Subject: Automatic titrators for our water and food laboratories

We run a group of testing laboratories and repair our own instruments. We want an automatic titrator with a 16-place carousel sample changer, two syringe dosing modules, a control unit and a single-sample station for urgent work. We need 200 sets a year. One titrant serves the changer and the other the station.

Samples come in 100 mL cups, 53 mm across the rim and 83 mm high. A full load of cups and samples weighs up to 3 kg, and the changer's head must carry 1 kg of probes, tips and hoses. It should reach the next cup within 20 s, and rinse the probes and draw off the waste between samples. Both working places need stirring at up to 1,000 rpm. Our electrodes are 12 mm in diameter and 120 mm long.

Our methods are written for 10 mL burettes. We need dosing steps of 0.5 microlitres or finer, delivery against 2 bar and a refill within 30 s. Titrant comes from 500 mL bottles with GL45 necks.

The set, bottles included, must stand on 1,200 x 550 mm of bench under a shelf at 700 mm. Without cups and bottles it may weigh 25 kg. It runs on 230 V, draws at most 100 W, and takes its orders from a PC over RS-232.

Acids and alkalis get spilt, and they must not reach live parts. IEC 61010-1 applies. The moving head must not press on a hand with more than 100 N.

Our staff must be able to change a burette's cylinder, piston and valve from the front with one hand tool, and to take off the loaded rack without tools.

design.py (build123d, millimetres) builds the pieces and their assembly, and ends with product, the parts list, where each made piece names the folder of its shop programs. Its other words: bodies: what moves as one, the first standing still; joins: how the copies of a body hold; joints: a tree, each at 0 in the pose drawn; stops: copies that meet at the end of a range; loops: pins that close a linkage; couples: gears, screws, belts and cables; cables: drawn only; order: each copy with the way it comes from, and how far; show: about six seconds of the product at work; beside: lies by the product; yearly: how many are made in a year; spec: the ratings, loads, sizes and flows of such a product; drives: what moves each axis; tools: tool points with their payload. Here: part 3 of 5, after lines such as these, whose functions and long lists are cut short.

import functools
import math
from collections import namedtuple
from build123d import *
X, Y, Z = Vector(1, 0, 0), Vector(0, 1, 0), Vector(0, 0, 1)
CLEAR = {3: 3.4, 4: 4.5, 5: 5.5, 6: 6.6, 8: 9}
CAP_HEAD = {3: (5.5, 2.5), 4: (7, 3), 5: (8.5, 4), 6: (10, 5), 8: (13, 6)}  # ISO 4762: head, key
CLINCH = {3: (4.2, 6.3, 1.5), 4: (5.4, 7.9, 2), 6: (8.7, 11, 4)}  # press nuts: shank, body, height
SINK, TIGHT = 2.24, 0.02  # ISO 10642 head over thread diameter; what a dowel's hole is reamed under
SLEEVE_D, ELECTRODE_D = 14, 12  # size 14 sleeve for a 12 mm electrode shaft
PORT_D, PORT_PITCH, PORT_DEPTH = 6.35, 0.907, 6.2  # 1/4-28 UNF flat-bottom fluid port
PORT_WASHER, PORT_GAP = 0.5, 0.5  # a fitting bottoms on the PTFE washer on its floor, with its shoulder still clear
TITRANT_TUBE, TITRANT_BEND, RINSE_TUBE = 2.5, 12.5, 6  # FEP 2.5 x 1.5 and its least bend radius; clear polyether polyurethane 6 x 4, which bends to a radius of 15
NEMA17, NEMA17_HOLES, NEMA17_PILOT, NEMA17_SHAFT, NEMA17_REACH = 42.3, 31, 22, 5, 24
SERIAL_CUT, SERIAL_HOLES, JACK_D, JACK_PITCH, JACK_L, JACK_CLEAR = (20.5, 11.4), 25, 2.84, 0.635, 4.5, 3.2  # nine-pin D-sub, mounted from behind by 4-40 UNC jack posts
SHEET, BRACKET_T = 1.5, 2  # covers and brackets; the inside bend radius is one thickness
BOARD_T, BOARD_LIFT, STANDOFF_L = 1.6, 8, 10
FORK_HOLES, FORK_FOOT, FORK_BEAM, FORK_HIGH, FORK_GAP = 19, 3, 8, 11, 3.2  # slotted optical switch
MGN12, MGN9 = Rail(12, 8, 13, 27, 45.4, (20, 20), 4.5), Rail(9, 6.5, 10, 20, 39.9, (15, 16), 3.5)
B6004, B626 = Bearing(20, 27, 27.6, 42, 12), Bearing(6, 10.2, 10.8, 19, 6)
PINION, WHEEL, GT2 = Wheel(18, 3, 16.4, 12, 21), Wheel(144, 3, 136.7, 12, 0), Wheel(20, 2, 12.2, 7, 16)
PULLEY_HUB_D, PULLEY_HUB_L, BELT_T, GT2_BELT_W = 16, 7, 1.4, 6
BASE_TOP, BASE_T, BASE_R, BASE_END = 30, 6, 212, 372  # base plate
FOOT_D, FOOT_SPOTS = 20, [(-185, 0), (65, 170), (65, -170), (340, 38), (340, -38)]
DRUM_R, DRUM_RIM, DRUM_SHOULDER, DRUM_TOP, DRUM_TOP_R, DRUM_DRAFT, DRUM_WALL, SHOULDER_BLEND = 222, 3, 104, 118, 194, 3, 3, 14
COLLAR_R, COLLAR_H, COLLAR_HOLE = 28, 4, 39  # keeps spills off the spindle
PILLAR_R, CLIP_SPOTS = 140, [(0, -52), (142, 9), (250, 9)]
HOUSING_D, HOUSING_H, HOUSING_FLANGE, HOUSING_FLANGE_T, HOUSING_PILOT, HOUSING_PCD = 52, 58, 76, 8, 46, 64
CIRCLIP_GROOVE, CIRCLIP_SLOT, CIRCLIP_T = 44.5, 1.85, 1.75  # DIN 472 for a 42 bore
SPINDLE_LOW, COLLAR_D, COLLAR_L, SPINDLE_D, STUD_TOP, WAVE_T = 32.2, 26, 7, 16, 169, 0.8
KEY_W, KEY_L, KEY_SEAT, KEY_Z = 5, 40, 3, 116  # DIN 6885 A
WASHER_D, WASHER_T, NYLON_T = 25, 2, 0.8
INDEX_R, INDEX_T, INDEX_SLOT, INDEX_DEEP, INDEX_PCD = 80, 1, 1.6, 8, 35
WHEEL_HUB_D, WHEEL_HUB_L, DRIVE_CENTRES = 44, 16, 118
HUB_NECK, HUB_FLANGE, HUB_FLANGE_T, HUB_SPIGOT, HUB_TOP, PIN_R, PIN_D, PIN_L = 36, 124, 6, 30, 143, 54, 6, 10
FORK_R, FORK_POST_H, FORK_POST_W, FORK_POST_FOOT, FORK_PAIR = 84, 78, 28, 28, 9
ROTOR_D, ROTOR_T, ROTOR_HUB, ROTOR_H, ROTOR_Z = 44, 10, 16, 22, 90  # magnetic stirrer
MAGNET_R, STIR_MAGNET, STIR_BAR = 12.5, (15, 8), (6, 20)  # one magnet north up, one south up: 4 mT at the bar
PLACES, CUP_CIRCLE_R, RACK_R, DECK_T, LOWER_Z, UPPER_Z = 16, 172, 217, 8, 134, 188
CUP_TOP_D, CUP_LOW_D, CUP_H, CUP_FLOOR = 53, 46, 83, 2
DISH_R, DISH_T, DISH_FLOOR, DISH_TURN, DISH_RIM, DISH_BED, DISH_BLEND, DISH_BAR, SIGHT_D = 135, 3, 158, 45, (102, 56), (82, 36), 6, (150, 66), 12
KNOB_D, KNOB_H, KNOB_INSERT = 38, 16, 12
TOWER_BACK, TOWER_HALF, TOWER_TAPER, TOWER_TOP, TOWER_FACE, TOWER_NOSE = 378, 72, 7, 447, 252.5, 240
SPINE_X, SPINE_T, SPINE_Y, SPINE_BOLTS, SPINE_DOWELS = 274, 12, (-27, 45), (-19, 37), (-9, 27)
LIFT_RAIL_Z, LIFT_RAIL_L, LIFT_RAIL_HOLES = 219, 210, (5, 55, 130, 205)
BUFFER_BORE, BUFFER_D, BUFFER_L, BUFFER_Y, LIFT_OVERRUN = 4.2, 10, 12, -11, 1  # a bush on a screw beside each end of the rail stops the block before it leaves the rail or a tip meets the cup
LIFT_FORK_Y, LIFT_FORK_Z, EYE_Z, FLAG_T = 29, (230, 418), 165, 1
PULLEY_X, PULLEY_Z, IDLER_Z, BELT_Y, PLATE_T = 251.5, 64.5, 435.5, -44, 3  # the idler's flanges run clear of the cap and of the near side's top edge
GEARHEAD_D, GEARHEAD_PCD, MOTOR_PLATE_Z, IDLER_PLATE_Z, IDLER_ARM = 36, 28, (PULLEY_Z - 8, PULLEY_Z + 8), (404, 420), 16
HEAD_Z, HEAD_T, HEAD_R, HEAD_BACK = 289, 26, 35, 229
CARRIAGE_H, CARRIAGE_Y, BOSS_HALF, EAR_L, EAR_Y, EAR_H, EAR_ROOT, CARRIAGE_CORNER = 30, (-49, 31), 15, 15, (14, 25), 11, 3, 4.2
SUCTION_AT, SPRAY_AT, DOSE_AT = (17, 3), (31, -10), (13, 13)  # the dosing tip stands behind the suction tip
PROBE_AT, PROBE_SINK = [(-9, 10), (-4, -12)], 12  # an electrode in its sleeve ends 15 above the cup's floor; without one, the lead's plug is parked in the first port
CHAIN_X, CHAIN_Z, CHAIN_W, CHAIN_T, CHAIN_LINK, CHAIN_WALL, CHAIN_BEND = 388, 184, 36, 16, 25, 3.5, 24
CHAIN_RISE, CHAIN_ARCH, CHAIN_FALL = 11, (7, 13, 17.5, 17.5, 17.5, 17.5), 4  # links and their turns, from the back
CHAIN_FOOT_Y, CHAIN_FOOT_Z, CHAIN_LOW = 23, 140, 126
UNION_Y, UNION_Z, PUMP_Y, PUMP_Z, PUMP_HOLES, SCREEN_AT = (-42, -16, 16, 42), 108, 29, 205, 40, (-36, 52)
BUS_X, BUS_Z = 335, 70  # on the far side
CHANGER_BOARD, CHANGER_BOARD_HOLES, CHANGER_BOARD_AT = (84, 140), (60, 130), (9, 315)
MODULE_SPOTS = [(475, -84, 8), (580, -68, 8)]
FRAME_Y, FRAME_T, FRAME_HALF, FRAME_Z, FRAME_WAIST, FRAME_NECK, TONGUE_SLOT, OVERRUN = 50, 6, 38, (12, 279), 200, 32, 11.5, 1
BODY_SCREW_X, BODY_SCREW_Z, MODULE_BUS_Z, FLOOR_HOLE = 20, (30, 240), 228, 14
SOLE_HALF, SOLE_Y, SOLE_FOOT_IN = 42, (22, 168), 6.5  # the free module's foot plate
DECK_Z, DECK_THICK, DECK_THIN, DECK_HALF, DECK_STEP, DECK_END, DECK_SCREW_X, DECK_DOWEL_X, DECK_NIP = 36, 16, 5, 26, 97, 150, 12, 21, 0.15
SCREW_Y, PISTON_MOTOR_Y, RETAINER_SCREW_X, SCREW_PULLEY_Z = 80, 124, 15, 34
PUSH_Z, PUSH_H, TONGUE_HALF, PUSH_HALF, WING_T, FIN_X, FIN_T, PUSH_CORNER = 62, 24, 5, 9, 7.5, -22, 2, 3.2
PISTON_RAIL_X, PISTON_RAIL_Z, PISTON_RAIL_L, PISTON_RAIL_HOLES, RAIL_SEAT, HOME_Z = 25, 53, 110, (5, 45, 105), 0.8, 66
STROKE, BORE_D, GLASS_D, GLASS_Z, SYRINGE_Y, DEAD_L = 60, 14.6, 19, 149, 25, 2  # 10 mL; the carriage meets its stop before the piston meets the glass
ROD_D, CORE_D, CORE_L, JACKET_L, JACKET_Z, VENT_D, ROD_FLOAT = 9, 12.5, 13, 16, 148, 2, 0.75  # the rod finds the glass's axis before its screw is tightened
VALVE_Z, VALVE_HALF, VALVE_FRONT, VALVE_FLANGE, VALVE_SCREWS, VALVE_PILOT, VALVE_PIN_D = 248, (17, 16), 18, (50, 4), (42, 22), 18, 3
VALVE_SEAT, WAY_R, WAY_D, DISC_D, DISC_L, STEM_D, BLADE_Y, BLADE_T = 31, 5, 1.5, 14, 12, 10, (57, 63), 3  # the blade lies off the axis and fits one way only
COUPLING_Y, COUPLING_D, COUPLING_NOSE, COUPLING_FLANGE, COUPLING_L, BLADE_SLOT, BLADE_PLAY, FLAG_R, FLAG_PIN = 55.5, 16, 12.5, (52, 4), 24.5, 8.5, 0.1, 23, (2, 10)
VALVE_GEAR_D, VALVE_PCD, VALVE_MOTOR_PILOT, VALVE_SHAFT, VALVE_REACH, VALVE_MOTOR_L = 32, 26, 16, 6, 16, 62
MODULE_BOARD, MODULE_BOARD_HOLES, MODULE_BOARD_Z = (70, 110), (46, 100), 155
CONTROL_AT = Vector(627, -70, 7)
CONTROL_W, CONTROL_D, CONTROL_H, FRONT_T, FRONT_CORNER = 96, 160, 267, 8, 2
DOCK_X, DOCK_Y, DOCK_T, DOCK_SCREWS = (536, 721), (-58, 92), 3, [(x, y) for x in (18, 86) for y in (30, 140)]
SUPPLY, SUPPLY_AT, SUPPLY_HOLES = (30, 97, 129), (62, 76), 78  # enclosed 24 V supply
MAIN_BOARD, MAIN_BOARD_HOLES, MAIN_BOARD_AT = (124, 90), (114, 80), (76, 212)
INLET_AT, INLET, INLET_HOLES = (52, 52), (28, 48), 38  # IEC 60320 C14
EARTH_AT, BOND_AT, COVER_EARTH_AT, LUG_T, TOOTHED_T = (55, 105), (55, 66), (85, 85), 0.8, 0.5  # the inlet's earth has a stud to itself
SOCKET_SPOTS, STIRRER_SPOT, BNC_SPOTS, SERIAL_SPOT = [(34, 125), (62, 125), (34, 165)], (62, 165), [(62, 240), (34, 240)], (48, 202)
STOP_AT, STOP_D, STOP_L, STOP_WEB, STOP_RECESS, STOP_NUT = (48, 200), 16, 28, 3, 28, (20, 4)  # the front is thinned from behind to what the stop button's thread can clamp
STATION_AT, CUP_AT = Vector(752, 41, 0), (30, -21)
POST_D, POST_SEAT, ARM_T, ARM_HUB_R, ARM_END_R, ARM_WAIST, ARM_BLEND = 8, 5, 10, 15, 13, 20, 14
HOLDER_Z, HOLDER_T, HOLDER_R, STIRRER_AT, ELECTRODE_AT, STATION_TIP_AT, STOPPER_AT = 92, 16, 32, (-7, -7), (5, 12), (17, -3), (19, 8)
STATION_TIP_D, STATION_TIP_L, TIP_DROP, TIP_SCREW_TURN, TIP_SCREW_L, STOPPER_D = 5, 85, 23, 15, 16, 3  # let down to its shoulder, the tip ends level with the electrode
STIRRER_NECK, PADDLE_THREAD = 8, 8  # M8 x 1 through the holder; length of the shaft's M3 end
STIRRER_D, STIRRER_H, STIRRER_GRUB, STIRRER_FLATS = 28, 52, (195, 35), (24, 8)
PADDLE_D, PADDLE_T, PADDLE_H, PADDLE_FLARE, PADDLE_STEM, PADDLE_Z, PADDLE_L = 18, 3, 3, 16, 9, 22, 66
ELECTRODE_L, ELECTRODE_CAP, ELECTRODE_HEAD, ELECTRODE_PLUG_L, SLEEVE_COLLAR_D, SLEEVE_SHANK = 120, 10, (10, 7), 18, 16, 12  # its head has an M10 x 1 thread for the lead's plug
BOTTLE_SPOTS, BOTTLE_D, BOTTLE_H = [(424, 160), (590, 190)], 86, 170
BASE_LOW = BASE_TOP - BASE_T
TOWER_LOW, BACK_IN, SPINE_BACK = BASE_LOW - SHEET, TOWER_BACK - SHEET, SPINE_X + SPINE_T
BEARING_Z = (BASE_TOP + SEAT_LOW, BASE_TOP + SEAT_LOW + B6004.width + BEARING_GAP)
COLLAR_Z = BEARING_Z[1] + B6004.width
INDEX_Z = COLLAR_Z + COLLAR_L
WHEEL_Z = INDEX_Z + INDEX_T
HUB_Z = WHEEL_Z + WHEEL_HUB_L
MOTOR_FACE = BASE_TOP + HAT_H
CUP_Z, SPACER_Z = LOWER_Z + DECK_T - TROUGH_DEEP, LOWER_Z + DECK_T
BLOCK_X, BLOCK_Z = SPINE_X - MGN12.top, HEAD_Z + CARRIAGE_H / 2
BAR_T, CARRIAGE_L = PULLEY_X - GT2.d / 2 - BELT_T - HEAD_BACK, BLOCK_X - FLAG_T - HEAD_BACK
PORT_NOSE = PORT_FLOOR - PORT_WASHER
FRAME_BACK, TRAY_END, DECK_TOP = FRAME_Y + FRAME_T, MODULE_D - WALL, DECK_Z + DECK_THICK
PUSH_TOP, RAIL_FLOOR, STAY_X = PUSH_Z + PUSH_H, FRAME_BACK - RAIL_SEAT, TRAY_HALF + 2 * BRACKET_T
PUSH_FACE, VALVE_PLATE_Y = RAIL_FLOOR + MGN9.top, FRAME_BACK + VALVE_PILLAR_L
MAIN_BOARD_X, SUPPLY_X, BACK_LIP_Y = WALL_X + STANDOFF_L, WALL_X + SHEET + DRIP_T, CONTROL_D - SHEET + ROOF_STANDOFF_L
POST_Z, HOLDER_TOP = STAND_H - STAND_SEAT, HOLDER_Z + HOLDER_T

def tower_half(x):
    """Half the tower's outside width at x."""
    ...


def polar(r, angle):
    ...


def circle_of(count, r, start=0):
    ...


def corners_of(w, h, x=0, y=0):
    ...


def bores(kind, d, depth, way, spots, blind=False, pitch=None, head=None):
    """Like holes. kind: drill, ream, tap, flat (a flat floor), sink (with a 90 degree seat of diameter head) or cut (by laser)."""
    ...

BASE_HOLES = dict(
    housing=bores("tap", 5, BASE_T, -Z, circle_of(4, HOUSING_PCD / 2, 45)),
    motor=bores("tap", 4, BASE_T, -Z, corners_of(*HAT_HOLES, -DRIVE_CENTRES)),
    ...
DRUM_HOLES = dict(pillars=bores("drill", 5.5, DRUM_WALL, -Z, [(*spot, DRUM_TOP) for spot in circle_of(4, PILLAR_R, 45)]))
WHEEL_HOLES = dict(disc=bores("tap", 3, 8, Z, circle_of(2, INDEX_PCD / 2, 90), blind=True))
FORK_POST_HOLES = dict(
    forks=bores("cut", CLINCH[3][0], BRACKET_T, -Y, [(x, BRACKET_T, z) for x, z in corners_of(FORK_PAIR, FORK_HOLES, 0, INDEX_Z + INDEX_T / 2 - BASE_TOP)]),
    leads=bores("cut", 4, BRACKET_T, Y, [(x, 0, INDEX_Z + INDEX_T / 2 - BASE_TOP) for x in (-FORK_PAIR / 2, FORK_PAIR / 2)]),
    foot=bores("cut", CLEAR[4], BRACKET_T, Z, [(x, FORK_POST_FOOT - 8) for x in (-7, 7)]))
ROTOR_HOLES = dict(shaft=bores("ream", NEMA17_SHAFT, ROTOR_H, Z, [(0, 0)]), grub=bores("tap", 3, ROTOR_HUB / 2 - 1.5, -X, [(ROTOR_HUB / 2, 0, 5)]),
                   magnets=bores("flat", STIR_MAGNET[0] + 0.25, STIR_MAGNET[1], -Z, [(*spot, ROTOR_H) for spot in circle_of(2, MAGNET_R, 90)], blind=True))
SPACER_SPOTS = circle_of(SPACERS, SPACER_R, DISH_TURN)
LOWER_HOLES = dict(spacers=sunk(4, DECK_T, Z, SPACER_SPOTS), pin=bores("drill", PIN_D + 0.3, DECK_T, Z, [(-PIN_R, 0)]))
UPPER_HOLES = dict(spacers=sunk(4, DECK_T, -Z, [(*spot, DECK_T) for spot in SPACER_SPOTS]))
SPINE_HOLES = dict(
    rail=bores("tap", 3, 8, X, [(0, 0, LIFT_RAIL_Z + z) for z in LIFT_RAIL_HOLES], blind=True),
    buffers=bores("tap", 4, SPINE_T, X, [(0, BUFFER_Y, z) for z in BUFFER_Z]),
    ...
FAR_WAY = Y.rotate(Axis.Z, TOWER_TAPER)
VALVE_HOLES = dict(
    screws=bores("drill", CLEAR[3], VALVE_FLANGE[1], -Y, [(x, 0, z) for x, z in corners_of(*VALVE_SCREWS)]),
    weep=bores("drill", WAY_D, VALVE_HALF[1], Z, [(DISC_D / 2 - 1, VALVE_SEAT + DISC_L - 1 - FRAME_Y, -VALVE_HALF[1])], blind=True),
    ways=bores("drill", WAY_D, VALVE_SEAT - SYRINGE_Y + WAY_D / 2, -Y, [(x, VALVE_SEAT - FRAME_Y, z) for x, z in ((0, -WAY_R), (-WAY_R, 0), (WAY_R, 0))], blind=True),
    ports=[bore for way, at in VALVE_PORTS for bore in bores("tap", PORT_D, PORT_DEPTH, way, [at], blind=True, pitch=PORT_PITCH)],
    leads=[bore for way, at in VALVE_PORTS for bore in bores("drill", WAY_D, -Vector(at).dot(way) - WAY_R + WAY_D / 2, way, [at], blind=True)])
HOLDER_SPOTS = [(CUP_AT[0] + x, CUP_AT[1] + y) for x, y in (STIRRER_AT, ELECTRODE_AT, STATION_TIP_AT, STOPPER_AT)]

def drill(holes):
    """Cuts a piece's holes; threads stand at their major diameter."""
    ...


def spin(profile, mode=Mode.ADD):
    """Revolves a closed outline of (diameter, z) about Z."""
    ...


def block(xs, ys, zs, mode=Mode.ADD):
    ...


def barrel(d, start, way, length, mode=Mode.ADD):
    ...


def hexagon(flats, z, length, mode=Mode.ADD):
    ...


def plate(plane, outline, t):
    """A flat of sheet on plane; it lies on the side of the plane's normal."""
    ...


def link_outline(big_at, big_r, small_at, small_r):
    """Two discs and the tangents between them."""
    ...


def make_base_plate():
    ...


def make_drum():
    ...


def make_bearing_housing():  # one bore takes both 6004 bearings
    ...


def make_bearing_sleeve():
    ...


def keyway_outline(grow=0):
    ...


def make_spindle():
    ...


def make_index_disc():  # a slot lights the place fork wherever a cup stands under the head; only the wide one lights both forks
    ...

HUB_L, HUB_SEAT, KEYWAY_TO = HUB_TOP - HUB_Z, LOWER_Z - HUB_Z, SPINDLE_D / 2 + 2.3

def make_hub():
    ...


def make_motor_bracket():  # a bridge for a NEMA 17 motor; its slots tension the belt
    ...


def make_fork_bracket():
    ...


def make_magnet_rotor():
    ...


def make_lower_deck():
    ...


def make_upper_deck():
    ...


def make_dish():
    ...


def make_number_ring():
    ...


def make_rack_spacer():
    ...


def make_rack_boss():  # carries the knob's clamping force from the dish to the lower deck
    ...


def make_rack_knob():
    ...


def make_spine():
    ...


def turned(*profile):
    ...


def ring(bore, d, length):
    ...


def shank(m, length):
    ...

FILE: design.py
@functools.cache
def cap_screw(m, length):
    head, key = CAP_HEAD[m]
    with BuildPart() as part:
        spin([*shank(m, length), (m, 0), (head, 0), (head, 0.9 * m), (0.9 * head, m), (0, m)])
        hexagon(key, 0.45 * m, m, Mode.SUBTRACT)
    return part.part


@functools.cache
def button_screw(m, length):
    with BuildPart() as part:
        spin([*shank(m, length), (m, 0), (1.9 * m, 0), (1.9 * m, 0.08 * m), (1.6 * m, 0.33 * m), (m, 0.55 * m), (0, 0.55 * m)])
        hexagon(m / 2 + 0.5, 0.2 * m, m, Mode.SUBTRACT)
    return part.part


@functools.cache
def sunk_screw(m, length):
    with BuildPart() as part:
        spin([*shank(m, length), (m, (1 - SINK) * m / 2), (SINK * m, 0), (0, 0)])
        hexagon(m / 2 + 0.5, -0.44 * m, m, Mode.SUBTRACT)
    return part.part


@functools.cache
def set_screw(m, length):
    with BuildPart() as part:
        spin([*shank(m, length), (m, 0), (0, 0)])
        hexagon(m / 2, -0.5 * m, m, Mode.SUBTRACT)
    return part.part


def nut(m, flats, high):
    with BuildPart() as part:
        hexagon(flats, 0, high)
        spin([(m, 0), (flats, 0), (1.16 * flats, 0.05 * flats), (1.16 * flats, high - 0.05 * flats), (flats, high), (m, high)], Mode.INTERSECT)
    return part.part


@functools.cache
def press_nut(m):
    neck, d, high = CLINCH[m]
    return turned((m, -0.9), (neck, -0.9), (neck, 0), (d, 0), (d, high), (m, high))


def lock_nut(m, flats, high, collar):
    with BuildPart() as part:
        add(nut(m, flats, high))
        spin([(m, high), (0.94 * flats, high), (0.8 * flats, high + collar), (m, high + collar)])
    return part.part


def insert(m, length):
    return turned((m, -length), (m + 1, -length), (m + 1, 0), (m, 0))


def dowel(d, length):
    return turned((0, 0), (0.8 * d, 0), (d, 0.1 * d), (d, length - 0.1 * d), (0.8 * d, length), (0, length))


def pillar(m, flats, length):
    """A hexagon spacer with a stud of 6 below and a thread above."""
    with BuildPart() as part:
        hexagon(flats, 0, length)
        spin([*shank(m, 6), (m, 0), (0, 0)])
        barrel(m, (0, 0, length), -Z, min(length - 1.5, 10), Mode.SUBTRACT)
    return part.part


def rubber_foot(d, high):
    """A rubber foot with an M4 stud."""
    return turned(*shank(4, 6), (4, 0), (d, 0), (0.9 * d, high - 1), (0.9 * d - 2, high), (0, high))


def thumb_screw(length):
    with BuildPart() as part:
        spin([*shank(4, length), (4, 0), (8, 0), (8, 3), (13, 3), (13, 7), (0, 7)])
        for spot in circle_of(12, 6.9):
            barrel(1.6, (*spot, 3), Z, 4, Mode.SUBTRACT)
    return part.part


def tip_screw():
    with BuildPart() as part:
        spin([*shank(4, TIP_SCREW_L), (4, 0), (10, 0), (10, 3.5), (9, 4), (0, 4)])
        for spot in circle_of(12, 5.4):
            barrel(1.4, spot, Z, 4, Mode.SUBTRACT)
    return part.part


def circlip():
    with BuildPart() as part:
        spin([(38, 0), (CIRCLIP_GROOVE, 0), (CIRCLIP_GROOVE, CIRCLIP_T), (38, CIRCLIP_T)])
        block((0, CIRCLIP_GROOVE), (-6, 6), (0, CIRCLIP_T), Mode.SUBTRACT)
    return part.part


def cable_clip():
    with BuildPart() as part:
        block((-6, 6), (-12, 12), (0, 7.2))
        block((-6, 6), (-10, 10), (2.3, 5.7), Mode.SUBTRACT)
    return part.part


def key():
    with BuildPart() as part:
        extrude(keyway_outline(), KEY_W)
    return part.part


def v_ring():  # as fitted: stretched onto the hub, its lip pressed back by a fifth of its height
    high = LOWER_Z - HUB_FLANGE_T - DRUM_TOP - COLLAR_H
    return turned((HUB_NECK - 1, high), (HUB_NECK - 1, 1.5), (HUB_NECK + 4, 1.5), (HUB_NECK + 10, 0), (HUB_NECK + 12, 0), (HUB_NECK + 12, 0.6), (HUB_NECK + 6, 2.2), (HUB_NECK + 8, 2.8), (HUB_NECK + 8, high))


def stack(side, z, length):
    """The laminations and end bells of a stepper, from z down."""
    for a, b, corner in ((0, 7, 0.09), (7, length - 8, 0.14), (length - 8, length, 0.09)):
        h, c = side / 2, corner * side
        plate(Plane.XY.offset(z - b), [(h - c, -h), (h, c - h), (h, h - c), (h - c, h), (c - h, h), (-h, h - c), (-h, c - h), (c - h, -h)], b - a)


NEMA17_THREADS = bores("tap", 3, 4.5, -Z, corners_of(NEMA17_HOLES, NEMA17_HOLES))
LIFT_GEAR_THREADS = bores("tap", 3, 6, -Z, circle_of(4, GEARHEAD_PCD / 2, 45))
VALVE_GEAR_THREADS = bores("tap", 3, 6, -Z, circle_of(4, VALVE_PCD / 2))
MAGNET_D = 25


def stepper_stator(length):
    with BuildPart() as part:
        stack(NEMA17, 0, length)
        barrel(NEMA17_PILOT, (0, 0, 0), Z, 2)
        barrel(NEMA17_SHAFT + 0.06, (0, 0, 2), -Z, length + 1, Mode.SUBTRACT)
        barrel(MAGNET_D + 0.4, (0, 0, -6.9), -Z, length - 14.8, Mode.SUBTRACT)
        drill({"face": NEMA17_THREADS})
    return part.part


def stepper_rotor(length):
    with BuildPart() as part:
        barrel(NEMA17_SHAFT, (0, 0, 2 - length), Z, length - 2 + NEMA17_REACH)
        barrel(MAGNET_D, (0, 0, -7), -Z, length - 15)
        block((NEMA17_SHAFT / 2 - 0.5, 3), (-3, 3), (4, NEMA17_REACH), Mode.SUBTRACT)
    return part.part


def gearmotor_case(gear_d, gear_l, side, length, pilot, shaft, threads):
    with BuildPart() as part:
        barrel(gear_d, (0, 0, 0), -Z, gear_l)
        stack(side, -gear_l, length - gear_l)
        barrel(pilot, (0, 0, 0), Z, 2)
        barrel(shaft + 0.06, (0, 0, 2), -Z, 20, Mode.SUBTRACT)
        barrel(shaft + 8.4, (0, 0, -11.9), -Z, 6.2, Mode.SUBTRACT)
        drill({"face": threads})
    return part.part


def gearmotor_output(shaft, reach):
    with BuildPart() as part:
        spin([(0, -18), (shaft + 8, -18), (shaft + 8, -12), (shaft, -12), (shaft, reach), (0, reach)])
        block((shaft / 2 - 0.5, shaft), (-shaft, shaft), (4, reach), Mode.SUBTRACT)
    return part.part


def teeth(wheel, z):
    with BuildSketch(Plane.XY.offset(z)) as rim:
        Circle(wheel.d / 2)
        with PolarLocations(wheel.d / 2 - 0.1 * wheel.pitch, wheel.teeth):
            Circle(0.28 * wheel.pitch, mode=Mode.SUBTRACT)
    extrude(rim.sketch, wheel.face)


def grub_hole(bore):
    return bores("tap", 3, (PULLEY_HUB_D - bore) / 2 + 0.7, -X, [(PULLEY_HUB_D / 2, 0, PULLEY_HUB_L / 2)])


def pulley(wheel, bore, hub=True):
    with BuildPart() as part:
        teeth(wheel, PULLEY_HUB_L + 1)
        for z in (PULLEY_HUB_L, PULLEY_HUB_L + 1 + wheel.face):
            barrel(wheel.flange, (0, 0, z), Z, 1)
        if hub:
            barrel(PULLEY_HUB_D, (0, 0, 0), Z, PULLEY_HUB_L)
            drill({"grub": grub_hole(bore)})
        barrel(bore, (0, 0, 0), Z, PULLEY_HUB_L + 2 + wheel.face, Mode.SUBTRACT)
    return part.part


def carousel_wheel():
    with BuildPart() as part:
        teeth(WHEEL, 2)
        for z in (2, WHEEL.face - 2):
            barrel(WHEEL.d - 14, (0, 0, z), Z, 4, Mode.SUBTRACT)
        barrel(WHEEL_HUB_D, (0, 0, 0), Z, WHEEL_HUB_L)
        barrel(SPINDLE_D, (0, 0, 0), Z, WHEEL_HUB_L, Mode.SUBTRACT)
        block((0, KEYWAY_TO), (-KEY_W / 2, KEY_W / 2), (0, WHEEL_HUB_L), Mode.SUBTRACT)
        drill(WHEEL_HOLES)
    return part.part


IDLER_NECK, IDLER_THREAD = SPINE_Y[0] - PLATE_T - BELT_Y - GT2.face / 2 - 1, 11


def idler_stud():
    end = IDLER_NECK + GT2.face + 2
    with BuildPart() as part:
        spin([*shank(5, IDLER_THREAD), (5, end), (8, end), (8, end + 2.5), (0, end + 2.5)])
        hexagon(8, 0, IDLER_NECK - 0.1)
    return part.part


def belt(big, small, centres, width):
    """A toothed belt round two wheels on the x axis."""
    with BuildPart() as part:
        extrude(link_outline((0, 0), big.d / 2 + BELT_T, (centres, 0), small.d / 2 + BELT_T) - link_outline((0, 0), big.d / 2, (centres, 0), small.d / 2), width / 2, both=True)
    return part.part


def rail_section(size, grow=0):
    half, waist = size.width / 2 + grow, size.high - 2
    side = [(-1, half), (waist - 0.9 + grow, half), (waist, half - 0.9 + grow), (waist + 0.9 - grow, half), (size.high + grow, half)]
    return [(max(x, 0), y) for x, y in side] + [(max(x, 0), -y) for x, y in reversed(side)]


def rail(size, length, pitch):
    with BuildPart() as part:
        plate(Plane.XY, rail_section(size), length)
        for z in range(5, length, pitch):
            barrel(3.5, (0, 0, z), X, size.high, Mode.SUBTRACT)
            barrel(6, (size.high, 0, z), -X, size.sink, Mode.SUBTRACT)
    return part.part


def block_threads(size):
    return bores("tap", 3, size.top - size.high - 0.5, -X, [(size.top, *spot) for spot in corners_of(*size.holes)])


def rail_block(size):
    with BuildPart() as part:
        block((size.high - 5, size.top), (-size.block_w / 2, size.block_w / 2), (-size.block_l / 2, size.block_l / 2))
        extrude(Face(Wire.make_polygon(rail_section(size, 0.03))), size.block_l, both=True, mode=Mode.SUBTRACT)
        drill({"top": block_threads(size)})
    return part.part


def fork():
    with BuildPart() as part:
        with BuildSketch():
            SlotOverall(FORK_HOLES + 6.4, 6.4)
            with GridLocations(FORK_HOLES, 0, 2, 1):
                Circle(1.65, mode=Mode.SUBTRACT)
        extrude(amount=FORK_FOOT)
        for side in (-1, 1):
            block(sorted((side * FORK_GAP / 2, side * 5.8)), (-3.2, 3.2), (FORK_FOOT, FORK_HIGH))
    return part.part


PUMP = (40, 38, 70)
PUMP_THREADS = bores("tap", 3, 7.5, -X, [(0, 0, end * PUMP_HOLES / 2) for end in (-1, 1)])
BARB_X, BARB_Y, BARB_Z = -33, 13, -PUMP[2] / 2 - 10


def pump():
    with BuildPart() as part:
        block((-PUMP[0], 0), (-PUMP[1] / 2, PUMP[1] / 2), (-PUMP[2] / 2, -8))
        block((-8, 0), (-10, 10), (-8, PUMP_HOLES / 2 + 6))
        barrel(28, (-21, 0, -8), Z, PUMP[2] / 2 + 8)
        for side in (-1, 1):
            barrel(4.5, (BARB_X, side * BARB_Y, BARB_Z), Z, 10)
        drill({"foot": PUMP_THREADS})
    return part.part


SOCKET_IN, SOCKET_OUT, PLUG_OUT, PLUG_L = 14, 9, 20, 24


def panel_socket(d, bore, through=False):
    """A socket or tube union with a flange outside the panel and a thread through it."""
    inner = [(7.5, SOCKET_OUT), (7.5, SOCKET_OUT - 3), (8.1, SOCKET_OUT - 3), (8.1, SOCKET_OUT - 4), (bore, SOCKET_OUT - 4), (bore, -SOCKET_IN)] if through else [(bore, SOCKET_OUT), (bore, 3), (0, 3), (0, -SOCKET_IN)]
    return turned((d, -SOCKET_IN), (d, 0), (d + 4, 0), (d + 4, 2), (d, 2), (d, SOCKET_OUT), *inner)


def angled_plug(d):
    """Its lead leaves along +x."""
    with BuildPart() as part:
        spin([(d, 3), (d + 3, 3), (d + 3, 13), (d, 14), (d, PLUG_OUT + 4), (d - 4, PLUG_OUT + 6), (0, PLUG_OUT + 6), (0, SOCKET_OUT + 1), (d, SOCKET_OUT + 1)])
        add(Solid.make_cone(0.38 * d, 0.32 * d, PLUG_L, Plane((0, 0, PLUG_OUT), z_dir=X)))
    return part.part


def spray_union():
    with BuildPart() as part:
        hexagon(10, 0, 5)
        spin([(3, -5), (6, -5), (6, 0), (8.8, 0), (8.8, 12), (3, 12)])
        spin([(0, -5), (3, -5), (3, 4), (6, 4), (6, 8), (8.1, 8), (8.1, 9), (7.5, 9), (7.5, 12), (0, 12)], Mode.SUBTRACT)
    return part.part


def stop_button():
    """A mushroom button whose threaded body goes through the panel from the front."""
    return turned((0, -STOP_L), (STOP_D, -STOP_L), (STOP_D, 0), (22, 0), (22, 2.5), (15, 2.5), (15, 9), (30, 12), (30, 18), (26, 21), (0, 21))


def release_collar():
    return turned((6, -4), (8.1, -4), (8.1, -3), (7.5, -3), (7.5, 0), (10.5, 0), (10.5, 3), (6, 3))


def lamp():
    with BuildPart() as part:
        spin([(0, 0), (3.8, 0), (3.8, 1), (3, 1), (3, 3.7), (2, 4.8), (0, 5.2)])
        for x in (-1.5, 1):
            block((x, x + 0.5), (-0.25, 0.25), (-4, 0))
    return part.part


TIP_CAP, TIP_STEM, SUCTION_L, HEAD_TIP_L = 16, 17, 110, 98  # lowered, the head's tips stand 3 and 15 above the cup's floor
TIP_COLLAR, TIP_NUT_H, HEAD_NUT, STATION_NUT, SUCTION_NUT_D = (10, 4), 9, (9.5, 0.8), (13, 2.9), 11  # a dosing tip's cap nut: across, blend
NECK_L, TUBE_SOCKET, FERRULE_D, FERRULE_NOSE, FERRULE_CONE, FERRULE_L = 6, 8, 4.4, 3, 2, 3.5  # 1/4-28 compression fitting for the titrant tube
SUCTION_BORE, SUCTION_THREAD, SPIGOT_D, SPIGOT_BEAD, SPIGOT_L, SPIGOT_NIP = 3, (8, 0.75), 4.4, 5, 5, 0.7  # the nut nips the drain tube's 1 mm wall on the bead
STATION_NECK_Z, SPIGOT_Z = TIP_STEM - TIP_NUT_H - PORT_GAP, TIP_COLLAR[1] + NECK_L


def tip(length, bore, m, top):
    """A dosing or suction tip that screws into the head up to a shoulder; top is the outline of its tube connection."""
    d, high = TIP_COLLAR
    return turned((bore, -length), (bore + 1.4, -length), (4.8, 8 - length), (4.8, -2 * m), (m, -2 * m), (m, 0), (m + 1.5, 0), (m + 1.5, 1), (d, 1.5), (d, high), *top)


def tube_neck(z):
    """From a dosing tip's shoulder at z up its thread, then down the ferrule's cone to the floor of the tube's socket."""
    top = z + NECK_L
    return [(PORT_D, z), (PORT_D, top), (FERRULE_D, top), (FERRULE_NOSE, top - FERRULE_CONE), (TITRANT_TUBE, top - FERRULE_CONE - 0.7), (TITRANT_TUBE, top - TUBE_SOCKET), (WAY_D, top - TUBE_SOCKET)]


def tube_spigot():
    """From the suction tip's collar up its thread and over the beaded spigot that the drain tube is pushed on."""
    m, top = SUCTION_THREAD[0], SPIGOT_Z + SPIGOT_L
    return [(m, TIP_COLLAR[1]), (m, SPIGOT_Z), (SPIGOT_D, SPIGOT_Z), (SPIGOT_D, top - 2.5), (SPIGOT_BEAD, top - 2), (SUCTION_BORE + 0.8, top), (SUCTION_BORE, top)]


def sliding_tip():
    """A dosing tip with a plain shank under its shoulder."""
    return turned((WAY_D, -STATION_TIP_L), (WAY_D + 1.4, -STATION_TIP_L), (STATION_TIP_D, 8 - STATION_TIP_L), (STATION_TIP_D, 0), (7, 0), (7, STATION_NECK_Z), *tube_neck(STATION_NECK_Z))


def ferrule():
    return turned((TITRANT_TUBE, 0), (FERRULE_NOSE, 0), (FERRULE_D, FERRULE_CONE), (FERRULE_D, FERRULE_L), (TITRANT_TUBE, FERRULE_L))


def tip_nut(d, blend):
    """Drives the ferrule into its cone and onto the tube, with its rim still clear of the tip's shoulder."""
    floor, hole = NECK_L - FERRULE_CONE + FERRULE_L - PORT_GAP, TITRANT_TUBE + 0.2
    with BuildPart() as part:
        spin([(PORT_D, 0), (d, 0), (d, TIP_NUT_H), (hole, TIP_NUT_H), (hole, floor), (PORT_D, floor)])
        fillet(part.edges().filter_by(GeomType.CIRCLE).group_by(SortBy.RADIUS)[-1], blend)
    return part.part


def suction_nut():
    m, high, throat = SUCTION_THREAD[0], TIP_CAP - TIP_COLLAR[1] - PORT_GAP, SPIGOT_BEAD + 2 * SPIGOT_NIP
    return turned((m, 0), (SUCTION_NUT_D, 0), (SUCTION_NUT_D, high - 1), (SUCTION_NUT_D - 2, high), (throat, high), (throat, NECK_L + 2), (m, NECK_L + 0.5))


def stopper():
    return turned((0, -8), (STOPPER_D - 0.6, -8), (STOPPER_D + 0.3, -7), (STOPPER_D + 0.3, 0), (7, 0), (7, 6), (5, 7), (0, 7))


def cup():
    wall = 1.6
    return turned((0, 0), (CUP_LOW_D - 4, 0), (CUP_LOW_D, 2), (CUP_TOP_D - 1, CUP_H - 2), (CUP_TOP_D, CUP_H - 1), (CUP_TOP_D - 1, CUP_H), (CUP_TOP_D - 1 - 2 * wall, CUP_H),
                  (CUP_LOW_D - 2 * wall, 4), (CUP_LOW_D - 4 - 2 * wall, CUP_FLOOR), (0, CUP_FLOOR))


def stir_bar():
    d, length = STIR_BAR
    with BuildPart() as part:
        Cylinder(d / 2, length)
        fillet(part.edges().filter_by(GeomType.CIRCLE), d / 2 - 0.5)
    return part.part


def chain_pins():
    """Each link's place: its origin is the pin at its tail, and x runs to the next."""
    at, way, places = Vector(CHAIN_X, 0, CHAIN_Z + CHAIN_RISE * CHAIN_LINK), Z, []
    for turn in CHAIN_TURNS:
        way = way.rotate(Axis.Y, -turn)
        places.append(Location(Plane(at, x_dir=way, z_dir=Y)))
        at += way * CHAIN_LINK
    return places


CHAIN_TURNS, CHAIN_EYE = [*CHAIN_ARCH, *reversed(CHAIN_ARCH), *[0] * CHAIN_FALL], 5.2
*LINKS, CHAIN_END = chain_pins()


def chain_cheeks(length, tail=True, nose=True, pin=5):
    """The two side plates of a link from x = 0 to length: outer halves with eyes at the tail, inner halves with pins at the nose."""
    r, inner, outer = CHAIN_T / 2, CHAIN_W / 2 - CHAIN_WALL, CHAIN_W / 2
    for side in (-1, 1):
        block((0, length), (-r, r), sorted((side * inner, side * outer)))
        for x, wanted, gone, stays in ((0, tail, inner, outer), (length, nose, outer, inner)):
            if wanted:
                way = Z * side * math.copysign(1, gone - stays)
                barrel(CHAIN_T + 0.4, (x, 0, side * gone), -way, CHAIN_WALL / 2 + 0.05, Mode.SUBTRACT)
                barrel(CHAIN_T, (x, 0, side * stays), way, CHAIN_WALL / 2 - 0.05)
        if tail:
            barrel(CHAIN_EYE, (0, 0, side * outer), -side * Z, CHAIN_WALL, Mode.SUBTRACT)
        if nose:
            barrel(pin, (length, 0, side * inner), side * Z, CHAIN_WALL)


def chain_link(pin=5):
    with BuildPart() as part:
        chain_cheeks(CHAIN_LINK, pin=pin)
        for ys in ((-CHAIN_T / 2, 2.5 - CHAIN_T / 2), (CHAIN_T / 2 - 2.5, CHAIN_T / 2)):
            block((CHAIN_LINK / 2 - 4, CHAIN_LINK / 2 + 4), ys, (-CHAIN_W / 2, CHAIN_W / 2))
    return part.part


def chain_fixed_end():
    """The end bracket with the links that stand against the tower's back and never bend."""
    wall, foot = TOWER_BACK - CHAIN_X, CHAIN_FOOT_Z - CHAIN_LOW
    with BuildPart() as part:
        chain_cheeks(CHAIN_Z - CHAIN_LOW, tail=False, pin=CHAIN_EYE)
        block((foot - 8, foot + 8), (wall, wall + 2), (-CHAIN_FOOT_Y - 5, CHAIN_FOOT_Y + 5))
        for side in (-1, 1):
            barrel(CLEAR[3], (foot, wall, side * CHAIN_FOOT_Y), Y, 2, Mode.SUBTRACT)
        add([Pos(CHAIN_Z - CHAIN_LOW + k * CHAIN_LINK, 0) * chain_link(CHAIN_EYE if k < CHAIN_RISE - 1 else 5) for k in range(CHAIN_RISE)])
    return part.part


def chain_moving_end():
    drop, screws = CHAIN_END.position.Z - HEAD_Z - CARRIAGE_H, CHAIN_END.position.X - HEAD_BACK - BAR_T / 2
    with BuildPart() as part:
        chain_cheeks(drop, nose=False)
        block((drop - 2, drop), (screws - BAR_T / 2 + 1, 2.5 - CHAIN_T / 2), (-CHAIN_FOOT_Y - 5, CHAIN_FOOT_Y + 5))
        for side in (-1, 1):
            barrel(CLEAR[3], (drop, screws, side * CHAIN_FOOT_Y), -X, 2, Mode.SUBTRACT)
    return part.part


GLASS_L, FITTING_L, PORT_THREAD, NOSE_D = VALVE_Z - VALVE_HALF[1] - GLASS_Z, 10, PORT_DEPTH - 0.5, 5.2


def valve_case():  # cylinder below, bottle on the left, tip on the right; what weeps past the rotor drains in front of the frame
    with BuildPart() as part:
        for width, depth in ((2 * VALVE_HALF[0], FRAME_Y - VALVE_FRONT), VALVE_FLANGE):
            with BuildSketch(Plane.XZ):
                RectangleRounded(width, 2 * VALVE_HALF[1], 2)
            extrude(amount=depth)
        for d, x in ((VALVE_PILOT - 0.03, 0), (VALVE_PIN_D, VALVE_SCREWS[0] / 2)):
            add(put((x, -1, 0), Y) * dowel(d, FRAME_T))
        barrel(DISC_D + 0.06, (0, VALVE_SEAT - FRAME_Y, 0), Y, DISC_L + 0.05, Mode.SUBTRACT)
        barrel(STEM_D + 0.06, (0, VALVE_SEAT - FRAME_Y, 0), Y, FRAME_BACK - VALVE_SEAT, Mode.SUBTRACT)
        drill(VALVE_HOLES)
    return part.part


def valve_rotor():  # its groove joins the cylinder to one side port at a time
    root, end = (y - VALVE_SEAT for y in BLADE_Y)
    with BuildPart() as part:
        plate(Plane.XZ.offset(-STEM_D / 2), [(0, root), (BLADE_T, root), (BLADE_T, end - 1), (BLADE_T - 0.7, end), (0.7, end), (0, end - 1)], STEM_D)
        barrel(STEM_D, (0, 0, 0), Z, end, Mode.INTERSECT)
        spin([(0, 0), (DISC_D, 0), (DISC_D, DISC_L), (STEM_D, DISC_L), (STEM_D, root), (0, root)])
        with BuildSketch():
            SlotArc(Edge.make_circle(WAY_R, start_angle=90, end_angle=180), WAY_D)
        extrude(amount=1, mode=Mode.SUBTRACT)
    return part.part


def port_nose(way):
    """From a fitting's shoulder along its thread to the flat end that bears on the port's washer."""
    return [(d, way * z) for d, z in ((PORT_D, -PORT_GAP), (PORT_D, PORT_THREAD), (NOSE_D, PORT_THREAD), (NOSE_D, PORT_NOSE), (WAY_D, PORT_NOSE))]

def glass_cylinder():
    end = JACKET_Z + JACKET_L + STROKE + DEAD_L - VALVE_Z + VALVE_HALF[1]
    return turned((BORE_D + 1.5, -GLASS_L), (GLASS_D, -GLASS_L), (GLASS_D, -4), (12, -PORT_GAP), *port_nose(1), (WAY_D, end), (BORE_D, end), (BORE_D, 1.5 - GLASS_L))


def o_ring(bore, cord):
    with BuildPart() as part:
        Torus((bore + cord) / 2, cord / 2)
    return part.part


def tube_fitting():
    return turned(*port_nose(-1), (WAY_D, 0), (2.5, 0), (2.5, FITTING_L), (8.5, FITTING_L), (8.5, PORT_GAP))


SUPPLY_THREADS = bores("tap", 3, 5, X, [(0, 0, end * SUPPLY_HOLES / 2) for end in (-1, 1)])


def power_supply():
    t, w, h = SUPPLY
    with BuildPart() as part:
        block((0, t), (-w / 2, w / 2), (-h / 2, h / 2))
        block((18, t), (-w / 2 + 3, w / 2 - 3), (h / 2 - 14, h / 2), Mode.SUBTRACT)  # terminal strip
        for z in range(-54, 40, 9):
            block((t - 1, t), (-38, 38), (z, z + 4), Mode.SUBTRACT)
        drill({"foot": SUPPLY_THREADS})
    return part.part


INLET_DEEP, BOOT_WALL, BOOT_BEYOND, BOOT_MOUTH, BOOT_GRIP, TIE_W, TIE_T = 28, 1.5, 10, (20, 40), 0.1, 3.6, 1.2


def mains_inlet():
    w, h = INLET
    with BuildPart() as part:
        with BuildSketch():
            RectangleRounded(INLET_HOLES + 9, h + 4, 3)
            with GridLocations(INLET_HOLES, 0, 2, 1):
                Circle(CLEAR[3] / 2, mode=Mode.SUBTRACT)
        extrude(amount=3)
        block((-w / 2, w / 2), (-h / 2, h / 2), (-INLET_DEEP, 0))
        block((-12, 12), (-22, -5), (-12, 3), Mode.SUBTRACT)
        for x, y in ((-7, -15), (0, -11), (7, -15)):
            block((x - 1, x + 1), (y - 2, y + 2), (-12, 0))
        block((-11, 11), (-2, 6), (3, 4))  # fuse drawer
        block((-9, 9), (10, 22), (3, 6))  # rocker
    return part.part


def inlet_boot():  # covers the inlet's terminals; the wires leave by its mouth
    with BuildPart() as part:
        with BuildSketch(Plane.XY.offset(-SHEET)):
            RectangleRounded(INLET[0] + 2 * BOOT_WALL, INLET[1] + 2 * BOOT_WALL, BOOT_WALL)
            RectangleRounded(*BOOT_MOUTH, 3, mode=Mode.SUBTRACT)
        extrude(amount=SHEET - INLET_DEEP - BOOT_BEYOND)
        block(*[((BOOT_GRIP - size) / 2, (size - BOOT_GRIP) / 2) for size in INLET], (BOOT_WALL - INLET_DEEP - BOOT_BEYOND, 0), Mode.SUBTRACT)
    return part.part


def boot_tie():
    with BuildPart() as part:
        with BuildSketch(Plane.XY.offset(-INLET_DEEP / 2)):
            RectangleRounded(*[size + 2 * (BOOT_WALL + TIE_T) for size in INLET], BOOT_WALL + TIE_T)
            with Locations((-INLET[0] / 2 - BOOT_WALL, 0)):
                Rectangle(5, 6, align=(Align.MAX, Align.CENTER))
            RectangleRounded(*[size + 2 * BOOT_WALL for size in INLET], BOOT_WALL, mode=Mode.SUBTRACT)
        extrude(amount=-TIE_W)
    return part.part


SERIAL_THREADS = bores("tap", JACK_D, 5, -Z, circle_of(2, SERIAL_HOLES / 2), pitch=JACK_PITCH)


def serial_socket():
    with BuildPart() as part:
        block((-15.5, 15.5), (-6.3, 6.3), (-5, 0))
        plate(Plane.XY, [(-8.4, 4.1), (-7, -4.1), (7, -4.1), (8.4, 4.1)], 6)
        drill({"ears": SERIAL_THREADS})
    return part.part


def star_knob(d, high, neck):
    with BuildPart() as part:
        spin([*shank(6, 16), (6, 0), (16, 0), (16, neck), (d, neck + 1), (d, high - 1.5), (d - 4, high), (0, high)])
        for spot in circle_of(6, d / 2 + 2.5):
            barrel(9, spot, Z, high, Mode.SUBTRACT)
    return part.part


STOP_THREAD = bores("tap", 4, 5, -Y, [(0, 8, 4)])


def stop_collar():
    with BuildPart() as part:
        spin([(POST_D, 0), (16, 0), (16, 8), (POST_D, 8)])
        drill({"grub": STOP_THREAD})
    return part.part


def stirrer_case():
    with BuildPart() as part:
        spin([(0, -HOLDER_T), (STIRRER_NECK, -HOLDER_T), (STIRRER_NECK, STIRRER_FLATS[1]), (STIRRER_D, STIRRER_FLATS[1]), (STIRRER_D, STIRRER_H), (0, STIRRER_H)])
        hexagon(STIRRER_FLATS[0], 0, STIRRER_FLATS[1])
        fillet(part.edges().group_by(Axis.Z)[-1], 10)
        spin([(0, -HOLDER_T), (4.56, -HOLDER_T), (4.56, 9.9), (16.4, 9.9), (16.4, 30.1), (0, 30.1)], Mode.SUBTRACT)
        grub = Vector(*polar(STIRRER_D / 2, STIRRER_GRUB[0]), 0)  # the sunk set screw that holds the motor in its case
        barrel(3, grub + Z * STIRRER_GRUB[1], -grub, 2, Mode.SUBTRACT)
    return part.part


SHAFT_SHOULDER = PADDLE_Z + PADDLE_L - HOLDER_Z - HOLDER_T


def stirrer_shaft():  # it turns the way that tightens the paddle
    return turned((0, SHAFT_SHOULDER - PADDLE_THREAD), (3, SHAFT_SHOULDER - PADDLE_THREAD), (3, SHAFT_SHOULDER), (4.5, SHAFT_SHOULDER), (4.5, 10), (16, 10), (16, 30), (0, 30))


def electrode():
    return turned((0, 0), (5, 1), (8, 4), (8, 9), (ELECTRODE_D, 13), (ELECTRODE_D, ELECTRODE_L), (0, ELECTRODE_L))


def electrode_cap():
    d, length = ELECTRODE_HEAD
    return turned((0, 0), (15, 0), (15, ELECTRODE_CAP), (d, ELECTRODE_CAP), (d, ELECTRODE_CAP + length), (0, ELECTRODE_CAP + length))


def electrode_lead_plug():
    d, length = ELECTRODE_HEAD
    return turned((d, 0), (16, 0), (16, ELECTRODE_PLUG_L - 8), (7, ELECTRODE_PLUG_L), (0, ELECTRODE_PLUG_L), (0, length + 1), (d, length + 1))


def bottle():
    with BuildPart() as part:
        for wall, mode in ((0, Mode.ADD), (2.5, Mode.SUBTRACT)):
            with BuildSketch(Plane.XZ) as side:
                Polygon((0, wall), (BOTTLE_D / 2 - wall, wall), (BOTTLE_D / 2 - wall, 112 - wall / 2), (22.5 - wall, 140 - wall / 2), (22.5 - wall, BOTTLE_H), (0, BOTTLE_H), align=None)
                fillet([v for v in side.vertices() if v.X > 30], 12 - wall)
            revolve(axis=Axis.Z, mode=mode)
    return part.part


def bottle_cap():
    with BuildPart() as part:
        spin([(45, -20), (54, -20), (54, 2), (50, 4), (3, 4), (3, 0), (45, 0)])
        barrel(1.5, (0, 12, 0), Z, 4, Mode.SUBTRACT)  # vent
    return part.part


# ---------------------------------------------------------------- places
def put(at, z=Z, x=None):
    return Location(Plane(Vector(at), x_dir=x, z_dir=z))


def seats(place, holes, out=0):
    """Places for screws or press nuts at the mouths of holes, out in front of them."""
    return [place * put(bore.at - bore.way * out, -bore.way) for bore in holes]


def exits(place, holes):
    """Places for press nuts or screws at the far ends of holes."""
    return [place * put(bore.at + bore.way * bore.depth, bore.way) for bore in holes]


def in_modules(*places):
    return [Pos(spot) * place for spot in MODULE_SPOTS for place in places]


def grub_seat(place, tip_r, z=PULLEY_HUB_L / 2):
    return place * put((tip_r + 5, 0, z), X)


def fork_seats(*forks):
    return [place * Pos(side * FORK_HOLES / 2, 0, FORK_FOOT) for place in forks for side in (-1, 1)]


def rail_seats(place, size, holes):
    return [place * put((size.high - size.sink, 0, z), X) for z in holes]


HOME, BASE, SPINE, BACK = Location(), Pos(0, 0, BASE_TOP), Pos(SPINE_X, 0, 0), Pos(BACK_IN, 0, 0)
BRIDGES = [Pos(x, 0, MOTOR_FACE) for x in (-DRIVE_CENTRES, CUP_CIRCLE_R)]
FORK_POST, PINION_AT, ROTOR_AT = Pos(0, FORK_R, BASE_TOP), Pos(-DRIVE_CENTRES, 0, WHEEL_Z + 1 - PULLEY_HUB_L), Pos(CUP_CIRCLE_R, 0, ROTOR_Z)
INDEX_FORKS = [put((x, FORK_R, INDEX_Z + INDEX_T / 2), -Y, Z) for x in (-FORK_PAIR / 2, FORK_PAIR / 2)]
LIFT_FORKS = [put((SPINE_X, LIFT_FORK_Y, z), -X, Y) for z in LIFT_FORK_Z]
CUPS = [Pos(*spot, CUP_Z) for spot in circle_of(PLACES, CUP_CIRCLE_R)]
LIFT_RAIL, LIFT_MOTOR = put((SPINE_X, 0, LIFT_RAIL_Z), Z, -X), put((PULLEY_X, SPINE_Y[0], PULLEY_Z), -Y, Z)
LIFT_PULLEY, IDLER = (put((PULLEY_X, BELT_Y + PULLEY_HUB_L + 1 + GT2.face / 2, z), -Y, Z) for z in (PULLEY_Z, IDLER_Z))
CARRIAGE, HEAD = Pos(HEAD_BACK, 0, HEAD_Z), Pos(CUP_CIRCLE_R, 0, HEAD_Z)
PUMPS = [Pos(BACK_IN, side * PUMP_Y, PUMP_Z) for side in (-1, 1)]
UNIONS = [put((TOWER_BACK, y, UNION_Z), X) for y in UNION_Y]
CHANGER_PCB = put((SPINE_BACK + BOARD_LIFT, *CHANGER_BOARD_AT), X, Y)
FRAME, DECK, PUSH, VALVE = Pos(0, FRAME_Y, 0), Pos(0, SCREW_Y, DECK_Z), Pos(0, SCREW_Y, PUSH_Z), Pos(0, FRAME_Y, VALVE_Z)
VALVE_ROTOR, COUPLING, VALVE_PLATE = (put((0, y, VALVE_Z), Y, X) for y in (VALVE_SEAT, COUPLING_Y, VALVE_PLATE_Y))
VALVE_FORK = put((0, FRAME_BACK, VALVE_Z - FLAG_R), Y, Z)
PISTON_RAIL, HOME_FORK = put((PISTON_RAIL_X, RAIL_FLOOR, PISTON_RAIL_Z), Z, Y), put((FIN_X, FRAME_BACK, HOME_Z), Y, X)
PISTON_MOTOR, VALVE_MOTOR = put((0, PISTON_MOTOR_Y, DECK_Z + DECK_THIN), -Z, X), put((0, VALVE_PLATE_Y + BRACKET_T, VALVE_Z), -Y, X)
PISTON_PULLEYS = [put((0, y, SCREW_PULLEY_Z), -Z, X) for y in (PISTON_MOTOR_Y, SCREW_Y)]
MODULE_PCB = put((0, TRAY_END - STANDOFF_L, MODULE_BOARD_Z), -Y, X)
CONTROL, STATION = Pos(CONTROL_AT), Pos(STATION_AT)
MAIN_PCB, SUPPLY_PLACE = CONTROL * put((MAIN_BOARD_X, *MAIN_BOARD_AT), X, Y), CONTROL * Pos(SUPPLY_X, *SUPPLY_AT)
INLET_PLACE, SERIAL_PLACE = CONTROL * put((INLET_AT[0], CONTROL_D, INLET_AT[1]), Y, -X), CONTROL * put((SERIAL_SPOT[0], CONTROL_D - SHEET, SERIAL_SPOT[1]), Y, X)
CONTROL_SOCKETS = [CONTROL * put((x, CONTROL_D, z), Y, way) for (x, z), way in zip(SOCKET_SPOTS, (-Z, -Z, -X))]
SOCKETS = [put((BUS_X, tower_half(BUS_X), BUS_Z), FAR_WAY, -Z), *in_modules(put((0, TRAY_END, MODULE_BUS_Z), Y, -Z)), *CONTROL_SOCKETS]
SOCKET_WALLS = [SHEET, BRACKET_T, BRACKET_T, SHEET, SHEET, SHEET]
STOP_PLACE = CONTROL * put((STOP_AT[0], 0, STOP_AT[1]), -Y)
STIRRER_SOCKET, *BNCS = (CONTROL * put((x, CONTROL_D, z), Y, way) for (x, z), way in zip((STIRRER_SPOT, *BNC_SPOTS), (X, X, -X)))
EARTH_STUDS, EARTH_LUGS = [CONTROL * Pos(EARTH_AT), CONTROL * Pos(COVER_EARTH_AT), put((BACK_IN, *SCREEN_AT), X), CONTROL * Pos(BOND_AT)], (1, 1, 0, 2)
LUG_SEATS = [stud * Pos(0, 0, SHEET + TOOTHED_T + k * LUG_T) for stud, lugs in zip(EARTH_STUDS, EARTH_LUGS) for k in range(lugs)]
LOCK_SEATS = [stud * Pos(0, 0, SHEET + TOOTHED_T + lugs * LUG_T) for stud, lugs in zip(EARTH_STUDS, EARTH_LUGS)]
HOLDER = STATION * Pos(0, 0, HOLDER_Z)
STIRRER, ELECTRODE, STATION_TIP, STOPPER = (STATION * Pos(*spot, z) for spot, z in zip(HOLDER_SPOTS, (HOLDER_TOP, PADDLE_Z, HOLDER_TOP + TIP_DROP, HOLDER_TOP)))
SUCTION_TIP, HEAD_TIP = (HEAD * Pos(*spot, HEAD_T) for spot in (SUCTION_AT, DOSE_AT))
TIP_NECKS = [HEAD_TIP * Pos(0, 0, TIP_COLLAR[1]), STATION_TIP * Pos(0, 0, STATION_NECK_Z)]
LEAD_PLUGS = [ELECTRODE * Pos(0, 0, ELECTRODE_L + ELECTRODE_CAP), HEAD * Pos(*PROBE_AT[0], HEAD_T - PROBE_SINK)]
DOCK_FEET = [*((MODULE_SPOTS[0][0] + x, MODULE_SPOTS[0][1] + y) for x, y in corners_of(2 * (SOLE_HALF - SOLE_FOOT_IN), SOLE_Y[1] - SOLE_Y[0] - 2 * SOLE_FOOT_IN, 0, sum(SOLE_Y) / 2)),
             *((x, y) for x in (MODULE_SPOTS[1][0] - 34, DOCK_X[1] - 26) for y in (-18, DOCK_Y[1] - 10))]

if __name__ == "__main__":
    def many(shape, places):
        return [place * shape for place in places]

    piston_rail, bearing_626 = rail(MGN9, PISTON_RAIL_L, 20), [Pos(0, SCREW_Y, DECK_TOP - k * B626.width) for k in (2, 1)]
    optical_fork, big_washer = fork(), ring(8.4, WASHER_D, WASHER_T)
    assembly = Compound(children=[
        BASE * make_base_plate(),  # Base plate-1
        *many(rubber_foot(FOOT_D, BASE_LOW), seats(BASE, BASE_HOLES["feet"])),  # Changer foot
        BASE * make_bearing_housing(),  # Bearing housing-1
        *many(cap_screw(5, 14), seats(BASE, BASE_HOLES["housing"], HOUSING_FLANGE_T)),  # Housing screw
        *many(ring(B6004.outer, B6004.d, B6004.width), [Pos(0, 0, z) for z in BEARING_Z]),  # Spindle bearing outer ring
        *many(ring(B6004.bore, B6004.inner, B6004.width), [Pos(0, 0, z) for z in BEARING_Z]),  # Spindle bearing inner ring
        Pos(0, 0, BEARING_Z[0] + B6004.width) * make_bearing_sleeve(),  # Bearing sleeve-1
        Pos(0, 0, COLLAR_Z) * circlip(),  # Circlip-1
        Pos(0, 0, SPINDLE_LOW) * make_spindle(),  # Spindle-1
        Pos(0, 0, SPINDLE_LOW) * ring(20.2, WASHER_D + 1, WAVE_T),  # Wave spring-1
        *many(big_washer, [Pos(0, 0, SPINDLE_LOW - WASHER_T), Pos(0, 0, HUB_TOP)]),  # Spindle washer
        put((0, 0, SPINDLE_LOW - WASHER_T), -Z) * cap_screw(8, 16),  # Spindle end screw with thread lock-1
        Pos(SPINDLE_D / 2 - KEY_SEAT, 0, KEY_Z) * key(),  # Key-1
        Pos(0, 0, INDEX_Z) * make_index_disc(),  # Index disc-1
        *many(button_screw(3, 6), seats(Pos(0, 0, WHEEL_Z), WHEEL_HOLES["disc"], INDEX_T)),  # Index screw with thread lock
        Pos(0, 0, WHEEL_Z) * carousel_wheel(),  # Carousel pulley-1
        Pos(0, 0, HUB_Z) * make_hub(),  # Hub-1
        Pos(-PIN_R, 0, LOWER_Z - HUB_FLANGE_T) * dowel(PIN_D, PIN_L),  # Drive pin-1
        Pos(0, 0, DRUM_TOP + COLLAR_H) * v_ring(),  # V-ring-1
        Pos(0, 0, HUB_TOP + WASHER_T) * lock_nut(8, 13, 6.8, 2.4),  # Hub nut-1
        *many(make_motor_bracket(), BRIDGES),  # Motor bracket
        *many(cap_screw(4, 8), seats(BASE, BASE_HOLES["motor"] + BASE_HOLES["stirrer"] + BASE_HOLES["forks"], BRACKET_T)),  # Bracket screw with thread lock
        *many(button_screw(3, 6), [seat for place in BRIDGES for seat in seats(place, NEMA17_THREADS, BRACKET_T)]),  # Bridge screw with thread lock
        BRIDGES[0] * stepper_stator(48),  # Carousel motor stator-1
        BRIDGES[0] * stepper_rotor(48),  # Carousel motor rotor-1
        PINION_AT * pulley(PINION, NEMA17_SHAFT),  # Carousel motor pulley-1
        put((0, 0, WHEEL_Z + 2 + WHEEL.face / 2), Z, -X) * belt(WHEEL, PINION, DRIVE_CENTRES, 9),  # Carousel belt-1
        BRIDGES[1] * stepper_stator(25),  # Stirrer motor stator-1
        BRIDGES[1] * stepper_rotor(25),  # Stirrer motor rotor-1
        ROTOR_AT * make_magnet_rotor(),  # Magnet rotor-1
        *many(ring(0, *STIR_MAGNET), seats(ROTOR_AT, ROTOR_HOLES["magnets"], -STIR_MAGNET[1])),  # Stirrer magnet
        *many(set_screw(3, 5), [grub_seat(PINION_AT, 2), grub_seat(ROTOR_AT, 2, 5), grub_seat(LIFT_PULLEY, 3.5)]),  # Changer set screw with thread lock
        FORK_POST * make_fork_bracket(),  # Fork bracket-1
        *many(press_nut(3), seats(FORK_POST, FORK_POST_HOLES["forks"])),  # Fork press nut
        *many(optical_fork, INDEX_FORKS),  # Carousel home switch
        *many(cap_screw(3, 8), fork_seats(*INDEX_FORKS)),  # Index fork screw
        *many(cable_clip(), [BASE * Pos(spot) for spot in CLIP_SPOTS]),  # Cable clip
        *many(pillar(4, 7, DRUM_TOP - DRUM_WALL - BASE_TOP), seats(BASE, BASE_HOLES["pillars"])),  # Drum pillar
        HOME * make_drum(),  # Drum cover-1
        *many(ring(4.3, 9, NYLON_T), seats(HOME, DRUM_HOLES["pillars"])),  # Drum washer
        *many(button_screw(4, 10), seats(HOME, DRUM_HOLES["pillars"], NYLON_T)),  # Drum screw
        Pos(0, 0, LOWER_Z) * make_lower_deck(),  # Lower deck-1
        *many(make_rack_spacer(), [Pos(*spot, SPACER_Z) for spot in SPACER_SPOTS]),  # Rack spacer
        Pos(0, 0, SPACER_Z) * make_rack_boss(),  # Rack boss-1
        Location((0, 0, UPPER_Z), DISH_TURN) * make_dish(),  # Centre dish-1
        Pos(0, 0, UPPER_Z) * make_upper_deck(),  # Upper deck-1
        *many(sunk_screw(4, 20), seats(Pos(0, 0, LOWER_Z), LOWER_HOLES["spacers"]) + seats(Pos(0, 0, UPPER_Z), UPPER_HOLES["spacers"])),  # Rack screw
        Pos(0, 0, UPPER_Z + DECK_T) * make_number_ring(),  # Number ring-1
        Pos(0, 0, DISH_FLOOR) * make_rack_knob(),  # Rack knob-1
        put((0, 0, DISH_FLOOR), -Z) * insert(8, KNOB_INSERT),  # Knob insert-1
        *many(cup(), CUPS[:1] + CUPS[2:]),  # Glass cup
        CUPS[1] * cup(),  # Rinse cup-1
        *many(stir_bar(), [place * put((0, 0, CUP_FLOOR + STIR_BAR[0] / 2), Y) for place in CUPS[:1] + CUPS[2:]]),  # Stir bar
        SPINE * make_spine(),  # Spine-1
        *many(dowel(4, 12), seats(BASE, BASE_HOLES["dowels"], -BASE_T)),  # Spine dowel
        *many(cap_screw(6, 16), seats(SPINE, SPINE_HOLES["bolts"], BASE_T)),  # Spine bolt
        LIFT_RAIL * rail(MGN12, LIFT_RAIL_L, 25),  # Lift rail-1
        put((SPINE_X, 0, BLOCK_Z), Z, -X) * rail_block(MGN12),  # Lift rail block-1
        *many(cap_screw(3, 10), rail_seats(LIFT_RAIL, MGN12, LIFT_RAIL_HOLES)),  # Lift rail screw
        *many(ring(BUFFER_BORE, BUFFER_D, BUFFER_L), seats(SPINE, SPINE_HOLES["buffers"])),  # Lift buffer
